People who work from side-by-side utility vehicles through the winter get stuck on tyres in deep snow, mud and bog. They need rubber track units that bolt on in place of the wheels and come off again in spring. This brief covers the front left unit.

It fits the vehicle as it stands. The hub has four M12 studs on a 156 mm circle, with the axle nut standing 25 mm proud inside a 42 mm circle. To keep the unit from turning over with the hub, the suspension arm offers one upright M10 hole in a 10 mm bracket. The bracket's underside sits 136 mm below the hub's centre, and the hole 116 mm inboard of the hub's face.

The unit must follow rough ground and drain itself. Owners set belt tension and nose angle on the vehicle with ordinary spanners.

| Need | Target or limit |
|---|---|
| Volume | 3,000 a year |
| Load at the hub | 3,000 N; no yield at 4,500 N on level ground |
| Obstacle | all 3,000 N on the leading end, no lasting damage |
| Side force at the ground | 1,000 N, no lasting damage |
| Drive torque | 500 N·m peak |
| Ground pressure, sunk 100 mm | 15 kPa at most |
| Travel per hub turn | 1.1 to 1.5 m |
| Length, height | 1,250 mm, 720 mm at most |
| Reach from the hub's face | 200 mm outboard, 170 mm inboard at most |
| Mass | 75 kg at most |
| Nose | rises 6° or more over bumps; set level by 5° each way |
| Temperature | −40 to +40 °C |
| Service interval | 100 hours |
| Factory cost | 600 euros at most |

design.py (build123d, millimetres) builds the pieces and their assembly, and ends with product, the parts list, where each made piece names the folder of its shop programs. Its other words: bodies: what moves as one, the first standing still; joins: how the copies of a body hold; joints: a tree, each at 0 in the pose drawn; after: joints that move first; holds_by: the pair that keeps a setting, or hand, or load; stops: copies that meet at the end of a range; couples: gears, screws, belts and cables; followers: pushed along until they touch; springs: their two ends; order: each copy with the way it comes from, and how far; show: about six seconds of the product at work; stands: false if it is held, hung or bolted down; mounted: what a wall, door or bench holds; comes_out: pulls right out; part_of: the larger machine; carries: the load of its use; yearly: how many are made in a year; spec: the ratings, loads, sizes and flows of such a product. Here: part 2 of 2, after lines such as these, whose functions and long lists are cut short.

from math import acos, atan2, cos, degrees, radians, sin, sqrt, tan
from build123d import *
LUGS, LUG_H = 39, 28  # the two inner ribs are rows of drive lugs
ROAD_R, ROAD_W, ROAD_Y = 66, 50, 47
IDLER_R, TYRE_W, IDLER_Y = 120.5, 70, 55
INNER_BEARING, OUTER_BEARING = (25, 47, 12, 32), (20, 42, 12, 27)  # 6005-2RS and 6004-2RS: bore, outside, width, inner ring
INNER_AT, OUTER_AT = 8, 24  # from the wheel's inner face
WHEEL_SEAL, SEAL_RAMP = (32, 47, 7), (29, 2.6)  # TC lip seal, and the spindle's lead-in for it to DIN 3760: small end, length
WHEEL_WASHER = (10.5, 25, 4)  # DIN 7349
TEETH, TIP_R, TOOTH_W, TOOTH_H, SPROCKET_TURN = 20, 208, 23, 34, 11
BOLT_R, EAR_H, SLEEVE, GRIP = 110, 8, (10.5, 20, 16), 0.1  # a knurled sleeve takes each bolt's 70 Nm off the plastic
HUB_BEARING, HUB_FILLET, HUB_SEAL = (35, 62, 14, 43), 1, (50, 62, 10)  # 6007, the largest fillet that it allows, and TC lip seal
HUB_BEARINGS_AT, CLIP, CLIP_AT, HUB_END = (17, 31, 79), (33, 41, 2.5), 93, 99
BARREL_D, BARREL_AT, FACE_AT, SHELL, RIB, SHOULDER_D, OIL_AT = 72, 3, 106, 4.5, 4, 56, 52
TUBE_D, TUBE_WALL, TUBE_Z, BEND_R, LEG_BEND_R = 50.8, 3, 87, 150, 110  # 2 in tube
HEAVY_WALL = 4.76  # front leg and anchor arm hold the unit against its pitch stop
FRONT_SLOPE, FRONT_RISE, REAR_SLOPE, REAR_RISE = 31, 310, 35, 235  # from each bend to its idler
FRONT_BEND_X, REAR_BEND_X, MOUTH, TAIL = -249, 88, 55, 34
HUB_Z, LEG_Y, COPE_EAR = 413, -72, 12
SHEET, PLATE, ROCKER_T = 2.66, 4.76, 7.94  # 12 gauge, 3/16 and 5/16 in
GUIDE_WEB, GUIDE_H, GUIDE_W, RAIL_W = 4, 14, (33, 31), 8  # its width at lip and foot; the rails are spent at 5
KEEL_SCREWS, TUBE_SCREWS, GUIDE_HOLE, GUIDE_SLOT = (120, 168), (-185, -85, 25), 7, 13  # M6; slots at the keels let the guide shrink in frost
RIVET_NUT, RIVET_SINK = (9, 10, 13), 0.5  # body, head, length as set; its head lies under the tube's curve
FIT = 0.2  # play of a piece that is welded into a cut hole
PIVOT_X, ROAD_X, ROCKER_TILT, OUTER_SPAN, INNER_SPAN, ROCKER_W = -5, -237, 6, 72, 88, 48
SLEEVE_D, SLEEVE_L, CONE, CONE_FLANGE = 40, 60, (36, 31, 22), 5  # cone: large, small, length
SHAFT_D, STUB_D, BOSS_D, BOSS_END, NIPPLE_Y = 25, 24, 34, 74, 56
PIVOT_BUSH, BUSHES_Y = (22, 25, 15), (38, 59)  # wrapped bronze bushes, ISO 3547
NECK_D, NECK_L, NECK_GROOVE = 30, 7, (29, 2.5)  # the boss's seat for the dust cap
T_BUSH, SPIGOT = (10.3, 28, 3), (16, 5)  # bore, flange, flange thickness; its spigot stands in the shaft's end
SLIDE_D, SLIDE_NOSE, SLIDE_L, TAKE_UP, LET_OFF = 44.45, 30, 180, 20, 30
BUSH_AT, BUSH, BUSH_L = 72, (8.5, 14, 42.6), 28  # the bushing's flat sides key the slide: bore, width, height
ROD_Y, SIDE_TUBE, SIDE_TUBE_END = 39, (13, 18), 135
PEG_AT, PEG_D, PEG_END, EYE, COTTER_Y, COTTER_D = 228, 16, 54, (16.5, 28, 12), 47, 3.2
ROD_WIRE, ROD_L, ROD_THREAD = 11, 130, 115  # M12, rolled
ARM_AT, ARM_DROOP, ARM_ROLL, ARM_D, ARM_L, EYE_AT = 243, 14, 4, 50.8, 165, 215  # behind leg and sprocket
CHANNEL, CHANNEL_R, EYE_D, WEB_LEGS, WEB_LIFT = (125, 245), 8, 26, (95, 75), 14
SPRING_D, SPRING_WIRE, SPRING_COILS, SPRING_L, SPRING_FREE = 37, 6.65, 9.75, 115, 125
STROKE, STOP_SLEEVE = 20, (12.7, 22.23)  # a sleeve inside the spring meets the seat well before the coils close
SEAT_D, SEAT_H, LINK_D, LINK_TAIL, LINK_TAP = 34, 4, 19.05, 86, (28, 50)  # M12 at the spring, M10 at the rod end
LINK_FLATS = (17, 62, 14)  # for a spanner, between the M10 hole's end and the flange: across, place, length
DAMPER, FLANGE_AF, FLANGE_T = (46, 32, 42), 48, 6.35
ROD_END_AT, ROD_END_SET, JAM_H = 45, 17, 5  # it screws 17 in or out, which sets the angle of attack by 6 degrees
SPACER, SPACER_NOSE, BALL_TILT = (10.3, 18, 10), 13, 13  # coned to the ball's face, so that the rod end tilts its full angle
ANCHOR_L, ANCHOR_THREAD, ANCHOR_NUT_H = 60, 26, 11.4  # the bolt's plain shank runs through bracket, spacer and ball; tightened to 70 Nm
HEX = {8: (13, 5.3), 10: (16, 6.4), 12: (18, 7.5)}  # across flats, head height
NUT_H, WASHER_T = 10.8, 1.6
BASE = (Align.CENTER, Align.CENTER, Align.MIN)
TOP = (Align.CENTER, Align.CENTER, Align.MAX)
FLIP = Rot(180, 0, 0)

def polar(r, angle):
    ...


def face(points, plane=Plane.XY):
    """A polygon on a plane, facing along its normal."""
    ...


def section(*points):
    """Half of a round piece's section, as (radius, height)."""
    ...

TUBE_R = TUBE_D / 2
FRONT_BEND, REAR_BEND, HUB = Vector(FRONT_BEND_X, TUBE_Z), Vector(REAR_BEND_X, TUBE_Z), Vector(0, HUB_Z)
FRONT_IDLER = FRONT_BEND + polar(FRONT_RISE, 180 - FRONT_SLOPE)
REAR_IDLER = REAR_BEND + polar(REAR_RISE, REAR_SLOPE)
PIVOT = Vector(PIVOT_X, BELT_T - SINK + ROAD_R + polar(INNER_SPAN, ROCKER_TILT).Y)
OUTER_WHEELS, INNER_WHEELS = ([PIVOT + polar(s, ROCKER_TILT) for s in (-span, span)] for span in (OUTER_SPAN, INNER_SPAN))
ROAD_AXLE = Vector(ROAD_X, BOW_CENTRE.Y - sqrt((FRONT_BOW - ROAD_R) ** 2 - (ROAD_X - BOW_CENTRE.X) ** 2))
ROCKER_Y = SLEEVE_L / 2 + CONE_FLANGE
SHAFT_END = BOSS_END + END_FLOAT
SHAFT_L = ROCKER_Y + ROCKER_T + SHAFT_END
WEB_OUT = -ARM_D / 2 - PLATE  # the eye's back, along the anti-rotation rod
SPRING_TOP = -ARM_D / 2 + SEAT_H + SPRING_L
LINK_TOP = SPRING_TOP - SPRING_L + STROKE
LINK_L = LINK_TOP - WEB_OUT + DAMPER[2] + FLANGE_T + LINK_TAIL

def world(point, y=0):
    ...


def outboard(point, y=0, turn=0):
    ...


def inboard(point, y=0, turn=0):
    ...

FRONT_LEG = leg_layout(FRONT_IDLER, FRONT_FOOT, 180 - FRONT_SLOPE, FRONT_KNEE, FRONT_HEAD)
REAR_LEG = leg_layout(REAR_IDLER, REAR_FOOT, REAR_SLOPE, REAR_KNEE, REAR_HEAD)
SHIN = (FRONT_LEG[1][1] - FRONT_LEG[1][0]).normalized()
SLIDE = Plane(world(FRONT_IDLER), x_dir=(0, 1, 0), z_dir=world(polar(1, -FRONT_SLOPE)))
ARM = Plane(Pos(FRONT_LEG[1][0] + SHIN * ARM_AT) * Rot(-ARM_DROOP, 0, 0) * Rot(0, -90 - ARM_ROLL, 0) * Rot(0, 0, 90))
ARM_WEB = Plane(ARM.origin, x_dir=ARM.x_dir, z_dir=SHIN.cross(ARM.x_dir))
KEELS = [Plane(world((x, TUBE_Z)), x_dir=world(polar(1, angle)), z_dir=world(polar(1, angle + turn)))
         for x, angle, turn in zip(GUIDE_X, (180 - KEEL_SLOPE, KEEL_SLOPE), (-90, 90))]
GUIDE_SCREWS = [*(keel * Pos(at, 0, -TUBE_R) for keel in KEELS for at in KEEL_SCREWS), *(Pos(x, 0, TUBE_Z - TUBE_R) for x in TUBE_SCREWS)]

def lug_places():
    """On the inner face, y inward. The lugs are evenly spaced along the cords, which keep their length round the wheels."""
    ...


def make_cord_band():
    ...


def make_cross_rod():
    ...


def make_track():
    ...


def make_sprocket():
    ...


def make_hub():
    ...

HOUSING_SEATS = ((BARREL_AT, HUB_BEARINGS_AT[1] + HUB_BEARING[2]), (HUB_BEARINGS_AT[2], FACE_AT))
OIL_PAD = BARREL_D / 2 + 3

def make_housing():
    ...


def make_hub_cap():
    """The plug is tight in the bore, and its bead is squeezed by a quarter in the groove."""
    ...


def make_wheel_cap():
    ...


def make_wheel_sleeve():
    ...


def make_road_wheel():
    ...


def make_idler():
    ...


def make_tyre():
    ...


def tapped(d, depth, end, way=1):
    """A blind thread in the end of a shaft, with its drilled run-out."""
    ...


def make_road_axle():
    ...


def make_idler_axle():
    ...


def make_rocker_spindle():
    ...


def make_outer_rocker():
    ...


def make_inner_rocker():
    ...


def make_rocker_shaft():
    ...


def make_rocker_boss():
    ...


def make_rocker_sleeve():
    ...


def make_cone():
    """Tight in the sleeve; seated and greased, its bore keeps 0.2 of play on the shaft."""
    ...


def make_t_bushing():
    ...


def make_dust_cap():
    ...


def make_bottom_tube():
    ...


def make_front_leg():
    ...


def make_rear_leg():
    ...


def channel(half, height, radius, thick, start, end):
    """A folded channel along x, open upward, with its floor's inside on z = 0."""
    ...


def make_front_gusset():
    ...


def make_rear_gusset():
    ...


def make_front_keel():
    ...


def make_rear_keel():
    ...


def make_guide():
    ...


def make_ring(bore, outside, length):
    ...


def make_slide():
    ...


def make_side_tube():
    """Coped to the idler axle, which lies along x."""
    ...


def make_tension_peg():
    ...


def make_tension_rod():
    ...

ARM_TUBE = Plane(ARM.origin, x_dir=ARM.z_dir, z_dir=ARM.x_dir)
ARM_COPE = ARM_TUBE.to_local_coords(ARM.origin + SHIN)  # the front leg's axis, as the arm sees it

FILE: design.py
def make_anchor_arm():
    with BuildPart() as arm:
        add(Pos(0, 0, COPE_EAR) * make_ring(ARM_D - 2 * HEAVY_WALL, ARM_D, ARM_L - COPE_EAR))
        with Locations(Plane((0, 0, 0), z_dir=ARM_COPE)):
            Hole(TUBE_R, TUBE_D)
    return arm.part

def arm_web_outline():
    """A triangle between the anchor arm and the front leg, above their axes, with its corners nipped."""
    leg, arm = ARM_WEB.to_local_coords(ARM.origin - SHIN), Vector(1, 0)
    corner = (arm + leg) * sqrt(TUBE_R**2 - (WEB_LIFT - PLATE / 2) ** 2) / abs(leg.Y)
    a, b = corner + arm * WEB_LEGS[0], corner + leg * WEB_LEGS[1]
    return [corner + arm * 8, a, a + leg * 5, b + arm * 5, b, corner + leg * 8]


def make_arm_web():
    with BuildPart() as web:
        extrude(face(arm_web_outline()), PLATE / 2, both=True)
    return web.part


EYE_FLANGE = [(CHANNEL[0], ARM_D / 2 + 6), (ARM_L + 5, ARM_D / 2 + 6), (EYE_AT - 20, 22), (CHANNEL[1], 22)]  # (along the arm, height)


def make_anchor_eye():
    with BuildPart() as eye:
        add(channel(ARM_D / 2, ARM_D, CHANNEL_R, PLATE, *CHANNEL))
        extrude(section(*EYE_FLANGE, (CHANNEL[1], -PLATE), (CHANNEL[0], -PLATE)), ARM_D, both=True, mode=Mode.INTERSECT)
        with Locations((EYE_AT, 0)):
            Hole(EYE_D / 2)
    return eye.part


SEAT_STEPS = [(EYE_D / 2 - 0.1, -PLATE + 0.5), (EYE_D / 2 - 0.1, 0), (SEAT_D / 2, 0), (SEAT_D / 2, SEAT_H)]
SEAT_BORE = 19.5


def make_spring_seat():
    with BuildPart() as seat:
        revolve(section((SEAT_BORE / 2, SEAT_STEPS[0][1]), *SEAT_STEPS, (SEAT_BORE / 2, SEAT_H)), Axis.Z)
    return seat.part


def make_link():
    with BuildPart() as link:
        Cylinder(LINK_D / 2, LINK_L, align=BASE)
        revolve([tapped(12, LINK_TAP[0], LINK_L), tapped(10, LINK_TAP[1], 0, -1)], Axis.Z, mode=Mode.SUBTRACT)
        across, at, length = LINK_FLATS
        with Locations([(0, s * (across + LINK_D) / 2, at) for s in (1, -1)]):
            Box(LINK_D, LINK_D, length, align=BASE, mode=Mode.SUBTRACT)
    return link.part


def make_link_flange():
    with BuildPart() as flange:
        with BuildSketch():
            RegularPolygon(FLANGE_AF / 2, 6, major_radius=False)
            Circle((LINK_D + FIT) / 2, mode=Mode.SUBTRACT)
        extrude(amount=FLANGE_T)
    return flange.part


def make_damper():
    r = SEAT_BORE / 2
    with BuildPart() as damper:
        revolve(section((r, 0), (DAMPER[0] / 2, 0), (DAMPER[0] / 2, 8), (DAMPER[1] / 2, DAMPER[2]), (r, DAMPER[2])), Axis.Z)
    return damper.part


def make_spring():
    return make_ring(SPRING_D - 2 * SPRING_WIRE, SPRING_D, SPRING_L)


HUB_SPACER = (35.4, 42, HUB_BEARINGS_AT[2] - HUB_BEARINGS_AT[1] - HUB_BEARING[2])


def make_hub_spacer():
    return make_ring(*HUB_SPACER)


def make_ear_sleeve():
    return make_ring(*SLEEVE)


def make_slide_bushing():
    with BuildPart() as bush:
        with BuildSketch():
            SlotOverall(BUSH_L, BUSH[1], rotation=90)
        extrude(amount=BUSH[2])
        Hole(BUSH[0] / 2)
    return bush.part


def make_tension_eye():
    return make_ring(*EYE)


def make_stop_sleeve():
    return make_ring(*STOP_SLEEVE, SPRING_L - STROKE)


SPACER_STEPS = [(SPACER_NOSE / 2, 0), (SPACER[1] / 2, (SPACER[1] - SPACER_NOSE) / 2)]


def make_rod_end_spacer():
    with BuildPart() as spacer:
        revolve(section((0, 0), *SPACER_STEPS, (SPACER[1] / 2, SPACER[2]), (0, SPACER[2])), Axis.Z)
        Hole(SPACER[0] / 2)
    return spacer.part


# Bought parts
def hexagon(af, low, high):
    with BuildPart() as head:
        with BuildSketch(Plane.XY.offset(low)):
            RegularPolygon(af / 2, 6, major_radius=False)
        extrude(amount=high - low)
    return head.part


def make_bolt(d, length, flange=0):
    with BuildPart() as bolt:
        add(hexagon(HEX[d][0], 0, d if flange else HEX[d][1]))
        Cylinder(d / 2, length, align=TOP)
        if flange:
            Cylinder(flange / 2, 2, align=BASE)
    return bolt.part


def make_nut(d, height):
    with BuildPart() as nut:
        add(hexagon(HEX[d][0], 0, height))
        Hole(d / 2)
    return nut.part


def make_button_screw(length):
    with BuildPart() as screw:
        revolve(section((0, -length), (3, -length), (3, 0), (5.25, 0), (5.25, 0.5), (4.2, 2), (2.2, 3.3), (0, 3.3)), Axis.Z)
    return screw.part


def make_rivet_nut():
    body, head, length = RIVET_NUT[0] / 2, RIVET_NUT[1] / 2, RIVET_NUT[2]
    with BuildPart() as nut:
        revolve(section((3.7, 0), (head, 0), (body, head - body), (body, 2.8), (5.8, 3.3), (5.8, 4.3), (body, 4.8), (body, length), (3, length), (3, 5), (3.7, 4.5)), Axis.Z)
    return nut.part


def make_bearing(bore, outside, width, ring, corner=0):
    with BuildPart() as inner:
        add(make_ring(bore, ring, width))
        if corner:
            chamfer(inner.edges().filter_by(GeomType.CIRCLE).group_by(SortBy.RADIUS)[0], corner)
    return inner.part, make_ring(ring, outside, width)


def make_seal(bore, outside, width):
    r, R = bore / 2, outside / 2
    with BuildPart() as seal:
        revolve(section((r, 1), (r + 1, 0), (R, 0), (R, width), (R - 1.5, width), (R - 1.5, 2), (r + 2, 2), (r + 2, width - 2), (r, width - 2)), Axis.Z)
    return seal.part


def make_circlip():
    with BuildPart() as clip:
        add(make_ring(*CLIP))
        with Locations((CLIP[1] / 2, 0)):
            Box(12, 4, 10, mode=Mode.SUBTRACT)
    return clip.part


def make_tube_plug(d):
    r = d / 2 - TUBE_WALL + 0.02
    with BuildPart() as plug:
        revolve(section((0, 4), (d / 2 - 2, 4), (d / 2, 2), (d / 2, 0), (r, 0), (r, -10), (r - 2, -11), (r - 2, 1.5), (0, 1.5)), Axis.Z)
    return plug.part


def make_cotter():
    with BuildPart() as pin:
        Cylinder(2.9 / 2, 28, align=TOP)
        with Locations(Pos(0, 0, 2.2) * Rot(0, 90, 0)):
            add(Pos(0, 0, -1.4) * make_ring(2.9, 5.8, 2.8))
        with Locations((0, 0, -PEG_D - 3)):
            Cone(1.95, 1.45, 2, align=BASE)
    return pin.part


def make_nipple():
    with BuildPart() as nipple:
        add(hexagon(7, 0, 3))
        revolve(section((0, -5.5), (3, -5.5), (3, 3), (2.3, 3), (2.3, 6), (3.2, 7), (3.2, 8.5), (2, 10), (0, 10)), Axis.Z)
    return nipple.part


BALL, ROD_END = (10, 19.05, 14), (28, 10.5, 74, 55)  # ISO 12240-4 series K, with a long shank: bore, ball, width; head, its width, length from the ball, thread


def make_rod_end():
    """The body, with its M10 shank along z, and the ball."""
    with BuildPart() as body:
        Cylinder(ROD_END[0] / 2, ROD_END[1], rotation=(90, 0, 0))
        Cylinder(10 / 2, ROD_END[2], align=BASE)
        Sphere(BALL[1] / 2, mode=Mode.SUBTRACT)
    with BuildPart() as ball:
        Sphere(BALL[1] / 2 - 0.02)
        Cylinder(BALL[1], BALL[2], mode=Mode.INTERSECT)
        Hole(BALL[0] / 2)
    return body.part, ball.part


def gusset_place(leg):
    """On the leg's uphill side, in the plane of leg and bottom tube."""
    plane, (foot, knee, _) = leg
    along = (knee - foot).normalized()
    return Plane(foot, x_dir=along, z_dir=along * along.dot(plane.z_dir) - plane.z_dir) * Pos(0, 0, -TUBE_R)


# Places: the wheels from front to rear, outboard before inboard
IDLERS = [side(at, IDLER_Y, turn) for at, turn in ((FRONT_IDLER, -12), (REAR_IDLER, 5)) for side in (outboard, inboard)]
ROADS = [side(at, ROAD_Y, ROCKER_TILT) for pair in ((ROAD_AXLE, ROAD_AXLE), *zip(OUTER_WHEELS, INNER_WHEELS)) for side, at in zip((outboard, inboard), pair)]
WHEELS = IDLERS + ROADS
AXIS = outboard(HUB)
EARS = [outboard(HUB, 0, SPROCKET_TURN + 90 * k) * Pos(BOLT_R, 0) for k in range(4)]
LINK = ARM * Pos(EYE_AT, 0, 0)
JOINT = LINK * Pos(0, 0, LINK_TOP - LINK_L - ROD_END_AT) * Rot(0, 0, -ARM_DROOP)
PIN = Pos(JOINT.position)  # the vehicle's anchor bolt stands upright
CROSS = SLIDE * Pos(0, 0, BUSH_AT) * Rot(-90, 0, 0)
PEG = SLIDE * Pos(0, 0, PEG_AT) * Rot(0, 90, 0) * Rot(0, 0, 90)

up = lambda h: Pos(0, 0, h)

if __name__ == "__main__":
    idler, tyre, road_wheel, wheel_cap, idler_axle, spindle = make_idler(), make_tyre(), make_road_wheel(), make_wheel_cap(), make_idler_axle(), make_rocker_spindle()
    large, small, main = make_bearing(*INNER_BEARING), make_bearing(*OUTER_BEARING), make_bearing(*HUB_BEARING, HUB_FILLET)
    seal, washer, bolt, nut = make_seal(*WHEEL_SEAL), make_ring(*WHEEL_WASHER), make_bolt(10, 25), make_nut(12, NUT_H)

    sleeve, ear_bolt, screw, cone, spacer = make_ear_sleeve(), make_bolt(10, 30, 21.8), make_button_screw(20), make_cone(), make_rod_end_spacer()
    cross_rod, rod_end, rivet_nut, wheel_sleeve, bush = make_cross_rod(), make_rod_end(), make_rivet_nut(), make_wheel_sleeve(), make_ring(*PIVOT_BUSH)
    slide_washer, guide_washer = make_ring(8.4, 16, WASHER_T), make_ring(6.4, 12, WASHER_T)
    assembly = Compound(children=[
        AXIS * make_track(),  # Track-1
        AXIS * make_cord_band(),  # Cord band-1
        *[AXIS * place * cross_rod for place in lug_places()],  # Cross rod
        outboard(HUB, 0, SPROCKET_TURN) * make_sprocket(),  # Sprocket-1
        *[ear * up(-EAR_H) * sleeve for ear in EARS],  # Ear sleeve
        *[ear * up(EAR_H) * ear_bolt for ear in EARS],  # Sprocket bolt
        outboard(HUB, 0, SPROCKET_TURN) * make_hub(),  # Hub-1
        AXIS * make_housing(),  # Housing-1
        *[AXIS * up(h) * main[0] for h in HUB_BEARINGS_AT],  # Hub bearing inner ring
        *[AXIS * up(h) * main[1] for h in HUB_BEARINGS_AT],  # Hub bearing outer ring
        AXIS * up(HOUSING_SEATS[0][1]) * make_hub_spacer(),  # Hub spacer-1
        AXIS * up(BARREL_AT) * make_seal(*HUB_SEAL),  # Hub seal-1
        AXIS * up(CLIP_AT) * make_circlip(),  # Retaining ring-1
        AXIS * up(FACE_AT) * make_hub_cap(),  # Hub cap-1
        Pos(0, -OIL_AT, HUB_Z + OIL_PAD) * make_ring(6, 10, 1),  # Oil washer-1
        Pos(0, -OIL_AT, HUB_Z + OIL_PAD + 1) * make_button_screw(10),  # Oil screw-1
        outboard(FRONT_BEND) * make_bottom_tube(),  # Bottom tube-1
        FRONT_LEG[0] * make_front_leg(),  # Front leg-1
        REAR_LEG[0] * make_rear_leg(),  # Rear leg-1
        gusset_place(FRONT_LEG) * make_front_gusset(),  # Front gusset-1
        gusset_place(REAR_LEG) * make_rear_gusset(),  # Rear gusset-1
        KEELS[0] * make_front_keel(),  # Front keel-1
        KEELS[1] * make_rear_keel(),  # Rear keel-1
        up(TUBE_Z) * make_guide(),  # Guide-1
        *[place * up(RIVET_SINK) * rivet_nut for place in GUIDE_SCREWS],  # Rivet nut
        *[place * up(-GUIDE_WEB) * FLIP * guide_washer for place in GUIDE_SCREWS],  # Guide washer
        *[place * up(-GUIDE_WEB - WASHER_T) * FLIP * screw for place in GUIDE_SCREWS],  # Guide screw
        outboard(ROAD_AXLE) * make_road_axle(),  # Road axle-1
        *[outboard(at) * idler_axle for at in (FRONT_IDLER, REAR_IDLER)],  # Idler axle
        Plane(world(REAR_IDLER + polar(TAIL, REAR_SLOPE)), z_dir=world(polar(1, REAR_SLOPE))) * make_tube_plug(TUBE_D),  # Tail plug-1
        SLIDE * make_slide(),  # Slide-1
        SLIDE * up(-SLIDE_NOSE) * FLIP * make_tube_plug(SLIDE_D),  # Slide plug-1
        SLIDE * Pos(ROD_Y, 0, 0) * make_side_tube(),  # Side tube-1
        CROSS * up(-BUSH[2] / 2) * make_slide_bushing(),  # Slide bushing-1
        *[CROSS * side * up(TUBE_R) * slide_washer for side in (Pos(), FLIP)],  # Slide washer
        CROSS * up(TUBE_R + WASHER_T) * make_bolt(8, 65),  # Slide bolt-1
        CROSS * FLIP * up(TUBE_R + WASHER_T) * make_nut(8, 9.2),  # Slide nut-1
        PEG * make_tension_peg(),  # Tension peg-1
        PEG * up(ROD_Y - EYE[2] / 2) * make_tension_eye(),  # Tension eye-1
        PEG * Pos(PEG_D / 2 + 0.8, 0, COTTER_Y) * Rot(0, 90, 0) * make_cotter(),  # Cotter pin-1
        SLIDE * Pos(ROD_Y, 0, PEG_AT - EYE[1] / 2) * make_tension_rod(),  # Tension rod-1
        *[SLIDE * Pos(ROD_Y, 0, SIDE_TUBE_END + h) * nut for h in (0, NUT_H)],  # Tension nut
        outboard(PIVOT) * make_rocker_sleeve(),  # Rocker sleeve-1
        *[side(PIVOT, SLEEVE_L / 2) * cone for side in (outboard, inboard)],  # Cone
        outboard(PIVOT, ROCKER_Y, ROCKER_TILT) * make_outer_rocker(),  # Outer rocker-1
        inboard(PIVOT, ROCKER_Y, ROCKER_TILT) * make_inner_rocker(),  # Inner rocker-1
        *[place * up(ROCKER_Y - ROAD_Y) * spindle for place in ROADS[2:]],  # Rocker spindle
        inboard(PIVOT, SHAFT_END - SHAFT_L) * make_rocker_shaft(),  # Rocker shaft-1
        inboard(PIVOT, ROCKER_Y) * make_rocker_boss(),  # Rocker boss-1
        *[inboard(PIVOT, y) * bush for y in BUSHES_Y],  # Rocker bush
        Pos(world(PIVOT, NIPPLE_Y)) * up(BOSS_D / 2) * make_nipple(),  # Grease nipple-1
        inboard(PIVOT, SHAFT_END) * make_t_bushing(),  # T-bushing-1
        inboard(PIVOT, SHAFT_END + T_BUSH[2]) * make_bolt(10, 30),  # Rocker bolt-1
        inboard(PIVOT, BOSS_END - NECK_L) * make_dust_cap(),  # Dust cap-1
        *[place * idler for place in IDLERS],  # Idler
        *[place * tyre for place in IDLERS],  # Tyre
        *[place * road_wheel for place in ROADS],  # Road wheel
        *[place * wheel_sleeve for place in WHEELS],  # Wheel sleeve
        *[place * seal for place in WHEELS],  # Wheel seal
        *[place * up(INNER_AT) * large[0] for place in WHEELS],  # Large bearing inner ring
        *[place * up(INNER_AT) * large[1] for place in WHEELS],  # Large bearing outer ring
        *[place * up(OUTER_AT) * small[0] for place in WHEELS],  # Small bearing inner ring
        *[place * up(OUTER_AT) * small[1] for place in WHEELS],  # Small bearing outer ring
        *[place * up(OUTER_AT + OUTER_BEARING[2]) * washer for place in WHEELS],  # Wheel washer
        *[place * up(OUTER_AT + OUTER_BEARING[2] + WHEEL_WASHER[2]) * bolt for place in WHEELS],  # Wheel bolt
        *[place * up(ROAD_W) * wheel_cap for place in WHEELS],  # Wheel cap
        ARM_TUBE * make_anchor_arm(),  # Anchor arm-1
        ARM_WEB * up(WEB_LIFT) * make_arm_web(),  # Arm web-1
        ARM * up(-ARM_D / 2) * make_anchor_eye(),  # Anchor eye-1
        LINK * up(-ARM_D / 2) * make_spring_seat(),  # Spring seat-1
        LINK * up(SPRING_TOP - SPRING_L) * make_spring(),  # Spring-1
        LINK * up(LINK_TOP) * make_stop_sleeve(),  # Stop sleeve-1
        LINK * up(SPRING_TOP) * make_ring(13, 37, 3),  # Spring washer-1
        LINK * up(SPRING_TOP + 3) * make_bolt(12, 120, 26),  # Spring bolt-1
        LINK * up(LINK_TOP - LINK_L) * make_link(),  # Link-1
        LINK * up(WEB_OUT - DAMPER[2]) * make_damper(),  # Damper-1
        LINK * up(WEB_OUT - DAMPER[2] - FLANGE_T) * make_link_flange(),  # Link flange-1
        LINK * up(LINK_TOP - LINK_L - JAM_H) * make_nut(10, JAM_H),  # Jam nut-1
        JOINT * rod_end[0],  # Rod end-1
        PIN * rod_end[1],  # Rod end ball-1
        *[PIN * side * up(BALL[2] / 2) * spacer for side in (Pos(), FLIP)],  # Rod end spacer
        PIN * up(BALL[2] / 2 + SPACER[2]) * make_bolt(10, ANCHOR_L),  # Anchor bolt-1
        PIN * FLIP * up(BALL[2] / 2 + SPACER[2]) * make_nut(10, ANCHOR_NUT_H),  # Anchor nut-1
    ])


def copies(name, count):
    return [f"{name}-{k + 1}" for k in range(count)]


def made(material, finish, **more):
    return {"material": material, "finish": finish, **more}


def male(d, pitch, start, end):
    return [{"male": True, "d": d, "pitch": pitch, "from": [0, 0, start], "to": [0, 0, end]}]


def female(d, pitch, *holes):
    return [{"male": False, "d": d, "pitch": pitch, "from": list(a), "to": list(b)} for a, b in holes]


def put(names, way=None, travel=80, **more):
    return {"put": names if isinstance(names, list) else [names], **({"from": list(way), "travel": travel} if way else {}), **more}


def group(name, *steps):
    return {"group": name, "steps": list(steps)}


def z_of(place):
    return Plane(place).z_dir


STEEL, PAINT, ZINC = "structural steel S355", "#b9bbbd paint", "zinc steel"
MADE = {
    "Track": made("rubber NR", "#8d8f91 rubber"),
    "Sprocket": made("HDPE", "#c9cacb plastic"),
    "Guide": made("HDPE", "#c9cacb plastic"),
    "Hub": made("steel C45", ZINC),
    "Housing": made("cast steel", "#8a8c8e paint"),
    "Idler": made("PA6-GF30", "#d4d5d6 plastic"),
    "Tyre": made("rubber NR", "#606264 rubber"),
    "Road wheel": made("PA6-GF30", "#38393b plastic"),
    "Wheel cap": made("TPE", "#6a6c6e plastic"),
    "Hub cap": made("rubber NBR", "#38393b rubber"),
    "Dust cap": made("TPE", "#38393b plastic"),
    "Cone": made("TPU", "#6a6c6e plastic"),
    "Damper": made("rubber NR", "black rubber"),
    "Spring": made("spring steel", PAINT),
    "Hub spacer": made(STEEL, "steel"),
    **{name: made("alloy steel 42CrMo4", ZINC) for name in ("Ear sleeve", "Rod end spacer")},  # from bar that is sold hardened and tempered
    **{name: made(STEEL, PAINT) for name in (
        "Bottom tube", "Front leg", "Rear leg", "Front gusset", "Rear gusset", "Front keel", "Rear keel", "Road axle", "Idler axle", "Rocker sleeve",
        "Tension peg", "Anchor arm", "Arm web", "Anchor eye", "Slide", "Side tube")},
    **{name: made(STEEL, ZINC) for name in (
        "Outer rocker", "Inner rocker", "Rocker spindle", "Rocker shaft", "Rocker boss", "Tension rod", "Tension eye", "Link", "Link flange",
        "Wheel sleeve", "Stop sleeve")},
    **{name: made("free-cutting steel 11SMnPb30", ZINC) for name in ("Slide bushing", "T-bushing", "Spring seat")},
}
BOUGHT = {  # every screw in a tapped hole or rivet nut, but the oil screw, has a thread-locking patch
    **{f"{size} bearing {ring} ring": {"bought": name} for size, name in (("Large", "BEARING 6005"), ("Small", "BEARING 6004")) for ring in ("inner", "outer")},
    **{f"Hub bearing {ring} ring": {"bought": "ball bearing 6007 C3, 35 x 62 x 14", "material": "bearing steel 100Cr6", "finish": "steel"} for ring in ("inner", "outer")},
    "Hub seal": {"bought": "shaft seal TC 50 x 62 x 10", "material": "rubber NBR", "finish": "black rubber"},
    "Wheel seal": {"bought": "shaft seal TC 32 x 47 x 7", "material": "rubber NBR", "finish": "black rubber"},
    "Retaining ring": {"bought": "circlip DIN 471 35 x 2.5", "material": "spring steel", "finish": "blackened steel"},
    "Sprocket bolt": {"bought": "flange bolt EN 1665 M10x30, class 10.9", "finish": ZINC, "threads": male(10, 1.5, 0, -30)},
    "Spring bolt": {"bought": "flange bolt EN 1665 M12x120, class 8.8", "finish": ZINC, "threads": male(12, 1.75, -90, -120)},
    "Anchor bolt": {"bought": "hexagon bolt ISO 4014 M10x60, class 10.9", "finish": ZINC, "threads": male(10, 1.5, ANCHOR_THREAD - ANCHOR_L, -ANCHOR_L)},
    "Anchor nut": {"bought": "nylon-insert lock nut ISO 7040 M10, class 10", "finish": ZINC, "threads": female(10, 1.5, ((0, 0, 0), (0, 0, ANCHOR_NUT_H)))},
    "Wheel washer": {"bought": "washer DIN 7349 10.5 x 25 x 4", "finish": ZINC},
    "Spring washer": {"bought": "washer DIN 9021 13 x 37 x 3", "finish": ZINC},
    "Oil washer": {"bought": "sealing washer DIN 7603 6 x 10 x 1", "material": "aluminium 1050-H14", "finish": "aluminium"},
    "Cotter pin": {"bought": "split pin ISO 1234 3.2 x 28", "finish": ZINC},
    "Grease nipple": {"bought": "grease nipple DIN 71412 M6", "finish": ZINC, "threads": male(6, 1, 0, -5.5)},
    "Rivet nut": {"bought": "rivet nut M6, steel, thin head, for a 9 mm hole", "finish": ZINC, "set": True, "threads": female(6, 1, ((0, 0, 5), (0, 0, RIVET_NUT[2])))},
    "Cord band": {"bought": "polyester cord fabric, 270 x 2 mm, wound endless", "material": "fabric", "finish": "black fabric"},
    "Cross rod": {"bought": "pultruded glass-fibre rod 8 x 270", "material": "glass-fibre epoxy", "finish": "white plastic", "grams": 27},
    "Rocker bush": {"bought": "wrapped bronze bush ISO 3547 22 x 25 x 15", "material": "phosphor bronze", "finish": "bronze"},
    "Tail plug": {"bought": "ribbed plug for 2 in tube", "material": "LDPE", "finish": "black plastic"},
    "Slide plug": {"bought": "ribbed plug for 1.75 in tube", "material": "LDPE", "finish": "black plastic"},
    "Rod end": {"bought": "rod end 10 mm, ISO 12240-4 series K, with an extra-long M10 shank", "finish": ZINC, "threads": male(10, 1.5, ROD_END[2] - ROD_END[3], ROD_END[2])},
    "Rod end ball": {"bought": "rod end 10 mm, ISO 12240-4 series K, with an extra-long M10 shank", "finish": "steel"},
    **{name: {"bought": size} for name, size in {
        "Wheel bolt": "ISO4017 M10x25", "Rocker bolt": "ISO4017 M10x30",
        "Slide bolt": "ISO4017 M8x65", "Slide nut": "ISO7040 M8", "Slide washer": "ISO7089 M8", "Tension nut": "ISO4032 M12", "Jam nut": "ISO4035 M10",
        "Guide screw": "ISO7380 M6x20", "Guide washer": "ISO7089 M6", "Oil screw": "ISO7380 M6x10"}.items()},
}

N = range(1, len(WHEELS) + 1)
WHEEL = copies("Idler", 4) + copies("Road wheel", 6)
TREAD = copies("Tyre", 4) + copies("Road wheel", 6)
CARRIER = ["slide"] * 2 + ["frame"] * 4 + ["outer rocker", "inner rocker"] * 2
OUT, IN, UP, DOWN = (0, -1, 0), (0, 1, 0), (0, 0, 1), (0, 0, -1)
ALONG, ROD_WAY = SLIDE.z_dir, ARM.z_dir


def fixed_parts(carrier):
    """What stands still on the spindles of that body: each bolt clamps its small inner ring, and the large one is a slip fit."""
    return [f"{name}-{n}" for n in N if CARRIER[n - 1] == carrier for name in ("Large bearing inner ring", "Small bearing inner ring", "Wheel washer", "Wheel bolt")]


def wheel_steps(n):
    way = z_of(WHEELS[n - 1])
    return [group(f"wheel {n}", put(f"Wheel sleeve-{n}"), put(WHEEL[n - 1], way), *([put(TREAD[n - 1], way)] if n <= len(IDLERS) else []),
                  put([f"Large bearing inner ring-{n}", f"Large bearing outer ring-{n}"], -way, 40), put(f"Wheel seal-{n}", -way, 20),
                  put([f"Small bearing inner ring-{n}", f"Small bearing outer ring-{n}"], way, 60)),
            put(f"@wheel {n}", way, 90), put(f"Wheel washer-{n}", way, 40), put(f"Wheel bolt-{n}", way, 60), put(f"Wheel cap-{n}", way, 40)]


WELDS = {  # MIG welds, made in jigs
    "Bottom tube-1": ["Front leg-1", "Rear leg-1", "Front gusset-1", "Rear gusset-1", "Front keel-1", "Rear keel-1",
                      "Road axle-1", "Idler axle-2", "Rocker sleeve-1", "Tension peg-1"],
    "Front leg-1": ["Housing-1", "Front gusset-1", "Anchor arm-1", "Arm web-1"], "Rear leg-1": ["Housing-1", "Rear gusset-1"],
    "Anchor arm-1": ["Arm web-1", "Anchor eye-1"], "Idler axle-1": ["Slide-1", "Side tube-1"], "Tension eye-1": ["Tension rod-1"], "Link-1": ["Link flange-1"],
    "Outer rocker-1": ["Rocker shaft-1", "Rocker spindle-1", "Rocker spindle-3"], "Inner rocker-1": ["Rocker boss-1", "Rocker spindle-2", "Rocker spindle-4"],
}
PRESSED = {
    "Housing-1": [*copies("Hub bearing outer ring", 3), "Hub seal-1"], "Hub-1": copies("Hub bearing inner ring", 3),
    "Sprocket-1": copies("Ear sleeve", 4), "Rocker sleeve-1": copies("Cone", 2), "Rocker boss-1": copies("Rocker bush", 2),
    "Bottom tube-1": ["Tail plug-1"], "Slide-1": ["Slide plug-1"],
    **{f"Wheel sleeve-{n}": [f"{name}-{n}" for name in ("Large bearing outer ring", "Small bearing outer ring", "Wheel seal")] for n in N},
    **{WHEEL[n - 1]: [f"Wheel cap-{n}"] for n in N},
}
CARCASS = ["Cord band-1", *copies("Cross rod", LUGS)]
GUIDE_WALLS = [wall for wall, at in (("Front keel-1", KEEL_SCREWS), ("Rear keel-1", KEEL_SCREWS), ("Bottom tube-1", TUBE_SCREWS)) for _ in at]
NUT_TURN, ANGLE_TURNS = 360 / 1.75, ROD_END_SET * 360 / 1.5  # degrees a millimetre; degrees each way
LOCK_RUN = PEG_AT - EYE[1] / 2 - ROD_L + ROD_THREAD - SIDE_TUBE_END - 2 * NUT_H  # to the thread's end
ROD_END_OUT = (ROD_END[3] + 1) * 360 / 1.5
ROD_END_THREAD = {"type": "screw", "at": JOINT.position, "axis": -ROD_WAY, "pitch": 1.5}
NUT_THREAD = {"type": "screw", "on": "frame", "at": SLIDE.from_local_coords((ROD_Y, 0, SIDE_TUBE_END)), "axis": ALONG, "pitch": 1.75}

product = {
    "name": "UTV track unit",
    "yearly": 3000,
    "part_of": "utility vehicle",
    "pieces": {**{name: {"folder": name.lower().replace(" ", "_").replace("-", "_"), **piece} for name, piece in MADE.items()}, **BOUGHT},

    "bodies": {
        "frame": ["Bottom tube-1"],
        "sprocket": ["Hub-1", "Sprocket-1", *copies("Ear sleeve", 4), *copies("Sprocket bolt", 4), *copies("Hub bearing inner ring", 3), "Hub spacer-1", "Retaining ring-1"],
        "slide": ["Slide-1", "Slide plug-1", "Side tube-1", "Idler axle-1", *fixed_parts("slide")],
        "adjusting nut": ["Tension nut-1"],
        "lock nut": ["Tension nut-2"],
        "outer rocker": ["Outer rocker-1", "Rocker shaft-1", "Rocker spindle-1", "Rocker spindle-3", "T-bushing-1", "Rocker bolt-1", *fixed_parts("outer rocker")],
        "inner rocker": ["Inner rocker-1", "Rocker boss-1", "Rocker spindle-2", "Rocker spindle-4", *copies("Rocker bush", 2), "Grease nipple-1", "Dust cap-1", *fixed_parts("inner rocker")],
        "link": ["Link-1", "Link flange-1", "Damper-1", "Stop sleeve-1", "Spring washer-1", "Spring bolt-1"],
        "rod end": ["Rod end-1"],
        "jam nut": ["Jam nut-1"],
        "anchor": ["Rod end ball-1", *copies("Rod end spacer", 2), "Anchor bolt-1", "Anchor nut-1"],  # the bolt has length for the vehicle's bracket, which is left out
        **{f"wheel {n}": sorted({WHEEL[n - 1], TREAD[n - 1], f"Wheel cap-{n}", f"Wheel sleeve-{n}", *PRESSED[f"Wheel sleeve-{n}"]}) for n in N},
    },
    "joins": [
        *([a, b, kind] for kind, pairs in (("weld", WELDS), ("press", PRESSED)) for a, others in pairs.items() for b in others),
        *([f"Tyre-{n}", f"Idler-{n}", "overmould"] for n in N[:4]), *([WHEEL[n - 1], f"Wheel sleeve-{n}", "overmould"] for n in N),
        *(["Track-1", insert, "overmould"] for insert in CARCASS),
        *([nut, wall, "crimp"] for nut, wall in zip(copies("Rivet nut", len(GUIDE_SCREWS)), GUIDE_WALLS)),
        ["Retaining ring-1", "Hub-1", "snap"], ["Hub cap-1", "Housing-1", "snap"], ["Dust cap-1", "Rocker boss-1", "snap"],
        ["Cotter pin-1", "Tension peg-1", "snap"],  # its legs are bent open after fitting
    ],
    "joints": [
        {"name": "drive", "type": "hinge", "on": "frame", "moves": "sprocket", "at": world(HUB), "axis": OUT},
        {"name": "lock", **NUT_THREAD, "moves": "lock nut", "range": [0, LOCK_RUN * NUT_TURN]},
        {"name": "adjust", **NUT_THREAD, "moves": "adjusting nut", "range": [-TAKE_UP * NUT_TURN, LET_OFF * NUT_TURN], "after": {"lock": LET_OFF * NUT_TURN}},
        # the take-up is the reserve for a track that has stretched
        {"name": "tension", "type": "slide", "on": "frame", "moves": "slide", "at": SLIDE.origin, "axis": ALONG, "range": [-TAKE_UP, LET_OFF]},
        # the ground tips the rockers, 20 degrees one way from level and 26 the other, until the track is taut; their wheels clear the frame at any angle
        *({"name": body, "type": "hinge", "on": "frame", "moves": body, "at": world(PIVOT), "axis": OUT, "range": [-26, 20], "holds_by": "load"} for body in ("outer rocker", "inner rocker")),
        # the frame pitches about the hub, 4 degrees on the damper and 7.5 on the spring, up to the stop sleeve; the link swings 1 degree as it slides
        {"name": "pitch", "type": "slide", "on": "frame", "moves": "link", "at": LINK.position, "axis": -ROD_WAY, "range": [SPRING_L - SPRING_FREE, STROKE], "holds_by": "load"},
        {"name": "jam", **ROD_END_THREAD, "on": "rod end", "moves": "jam nut", "range": [0, ANGLE_TURNS]},
        # it is set with 12 to 46 mm of thread engaged; on the vehicle it is the link that is turned, by its flats
        {"name": "angle", **ROD_END_THREAD, "on": "link", "moves": "rod end", "range": [-ANGLE_TURNS, ROD_END_OUT], "after": {"jam": ANGLE_TURNS}, "comes_out": True},
        # the ball tilts 13 degrees each way from square to the link, which slopes by ARM_ROLL
        {"name": "anchor", "type": "ball", "on": "rod end", "moves": "anchor", "at": JOINT.position, "axis": UP, "holds_by": "load",
         "range": {"tilt": [-BALL_TILT - ARM_ROLL, BALL_TILT - ARM_ROLL], "lean": [-BALL_TILT, BALL_TILT]}},
        *({"name": f"wheel {n}", "type": "hinge", "on": CARRIER[n - 1], "moves": f"wheel {n}", "at": WHEELS[n - 1].position, "axis": OUT} for n in N),
    ],
    "stops": [{"joint": "tension", "at": at, "between": ["Slide-1", "Slide bushing-1"]} for at in (-TAKE_UP, LET_OFF)]
    + [{"joint": "pitch", "at": STROKE, "between": ["Stop sleeve-1", "Spring seat-1"]}],
    "followers": [{"joint": "tension", "between": ["Side tube-1", "Tension nut-1"], "toward": 1}],
    "couples": [{"follows": f"wheel {n}", "drive": "drive", "between": [TREAD[n - 1], "Sprocket-1"], "belt": "Track-1"} for n in N],
    "springs": [{"copy": "Spring-1", "from": ["frame", (LINK * up(SPRING_TOP - SPRING_L)).position], "to": ["link", (LINK * up(SPRING_TOP)).position]},
                {"copy": "Damper-1", "from": ["link", (LINK * up(WEB_OUT - DAMPER[2])).position], "to": ["frame", (LINK * up(WEB_OUT)).position]}],
    "order": [
        put("Bottom tube-1"), put(["Road axle-1", "Idler axle-2", "Rocker sleeve-1"], OUT, 140), put("Tension peg-1", IN, 20),
        put("Front keel-1", -KEELS[0].z_dir, 40), put("Rear keel-1", -KEELS[1].z_dir, 40),
        put("Front leg-1", FRONT_LEG[0].x_dir), put("Rear leg-1", REAR_LEG[0].x_dir),
        put("Front gusset-1", FRONT_LEG[0].z_dir + FRONT_LEG[0].x_dir, 40), put("Rear gusset-1", REAR_LEG[0].z_dir + REAR_LEG[0].x_dir, 40),
        put("Housing-1", OUT, 120), put("Anchor arm-1", ARM.x_dir, 40), put("Arm web-1", ARM.x_dir - SHIN, 40), put("Anchor eye-1", -ROD_WAY, 40),
        *(put(f"Rivet nut-{k + 1}", -z_of(place), 20) for k, place in enumerate(GUIDE_SCREWS)),
        put("Guide-1", DOWN, 40), *(put(f"Guide {name}-{k + 1}", -z_of(place), 30) for k, place in enumerate(GUIDE_SCREWS) for name in ("washer", "screw")),
        put("Tail plug-1", world(polar(1, REAR_SLOPE)), 20),
        *(put([f"Hub bearing inner ring-{n}", f"Hub bearing outer ring-{n}"], IN, 60) for n in (2, 1)), put("Hub seal-1", IN, 20),
        put("Hub spacer-1", OUT, 60), put(["Hub bearing inner ring-3", "Hub bearing outer ring-3"], OUT, 40),
        group("drive", put("Sprocket-1"), put(copies("Ear sleeve", 4), OUT, 40), put("Hub-1", IN, 140), put(copies("Sprocket bolt", 4), OUT, 60)),
        put("@drive", IN, 220), put("Retaining ring-1", OUT, 30), put("Hub cap-1", OUT, 20), put("Oil washer-1", UP, 20), put("Oil screw-1", UP, 20),
        group("tension rod", put("Tension eye-1"), put("Tension rod-1", -ALONG, 20), put("Tension nut-2", -ALONG, 90), put("Tension nut-1", -ALONG, 90)),
        put("@tension rod", IN, 40), put("Cotter pin-1", Plane(PEG).x_dir, 40),
        group("slide", put("Slide-1"), put("Idler axle-1", OUT, 140), put("Side tube-1", ALONG, 30), put("Slide plug-1", -ALONG, 20), put("Slide bushing-1", SLIDE.y_dir, 60)),
        put("@slide", -ALONG, 160), put("Slide washer-1", SLIDE.y_dir, 10), put("Slide bolt-1", SLIDE.y_dir, 80), put("Slide washer-2", -SLIDE.y_dir, 30), put("Slide nut-1", -SLIDE.y_dir, 30),
        put("Cone-1", OUT, 40), put("Cone-2", IN, 40),
        group("outer rocker", put("Outer rocker-1"), put("Rocker shaft-1", IN, 20), put(["Rocker spindle-1", "Rocker spindle-3"], OUT, 20)), put("@outer rocker", OUT, 140),
        group("inner rocker", put("Inner rocker-1"), put("Rocker boss-1", IN, 20), put(["Rocker spindle-2", "Rocker spindle-4"], IN, 20),
              put("Rocker bush-1", OUT, 30), put("Rocker bush-2", IN, 30), put("Grease nipple-1", UP, 20)),
        put("@inner rocker", IN, 60), put("T-bushing-1", IN, 20), put("Rocker bolt-1", IN, 50), put("Dust cap-1", IN, 30),
        group("link", put("Link-1"), put("Link flange-1", -ROD_WAY, 100), put("Damper-1", ROD_WAY, 180),
              group("rod end", put(["Rod end-1", "Rod end ball-1"]), put("Jam nut-1", ROD_WAY, 60)), put("@rod end", -ROD_WAY, 60),
              put("Rod end spacer-1", UP, 20), put("Anchor bolt-1", UP, 70), put("Rod end spacer-2", DOWN, 40), put("Anchor nut-1", DOWN, 40)),
        put("Spring seat-1", ROD_WAY, 40), put("@link", -ROD_WAY, 140), put("Spring-1", ROD_WAY, 120),
        put("Stop sleeve-1", ROD_WAY, 100), put("Spring washer-1", ROD_WAY, 20), put("Spring bolt-1", ROD_WAY, 125),
        *(step for n in N[2:] for step in wheel_steps(n)),
        group("track", put(CARCASS), put("Track-1", OUT)),
        put("@track", in_place="wound"),  # the slack loop is worked over the wheels from outboard
        *(step for n in N[:2] for step in wheel_steps(n)),
    ],
    "show": [
        {"move": {"drive": 360}, "seconds": 3, "steady": True},
        {"move": {"pitch": STROKE, "outer rocker": -ROCKER_TILT, "inner rocker": -ROCKER_TILT}, "seconds": 1},
        {"move": {"pitch": 0, "outer rocker": 0, "inner rocker": 0}, "seconds": 1},
        {"move": {"lock": 3600, "adjust": 3600}, "seconds": 1}, {"move": {"lock": 0, "adjust": 0}, "seconds": 1},
    ],
    "stands": False,
    "mounted": ["Hub-1", "Anchor bolt-1"],  # to the vehicle's hub and its suspension arm
    "carries": [{"on": copies("Road wheel", 6)[2:], "newtons": 3000, "way": UP}],  # the ground bears the vehicle's corner through the rockers
    "spec": {"size": [1100, 330, 640], "mates": [["Hub-1", "PCD 156"]], "loads": [{"joint": "drive", "newton_metres": 500}]},
}
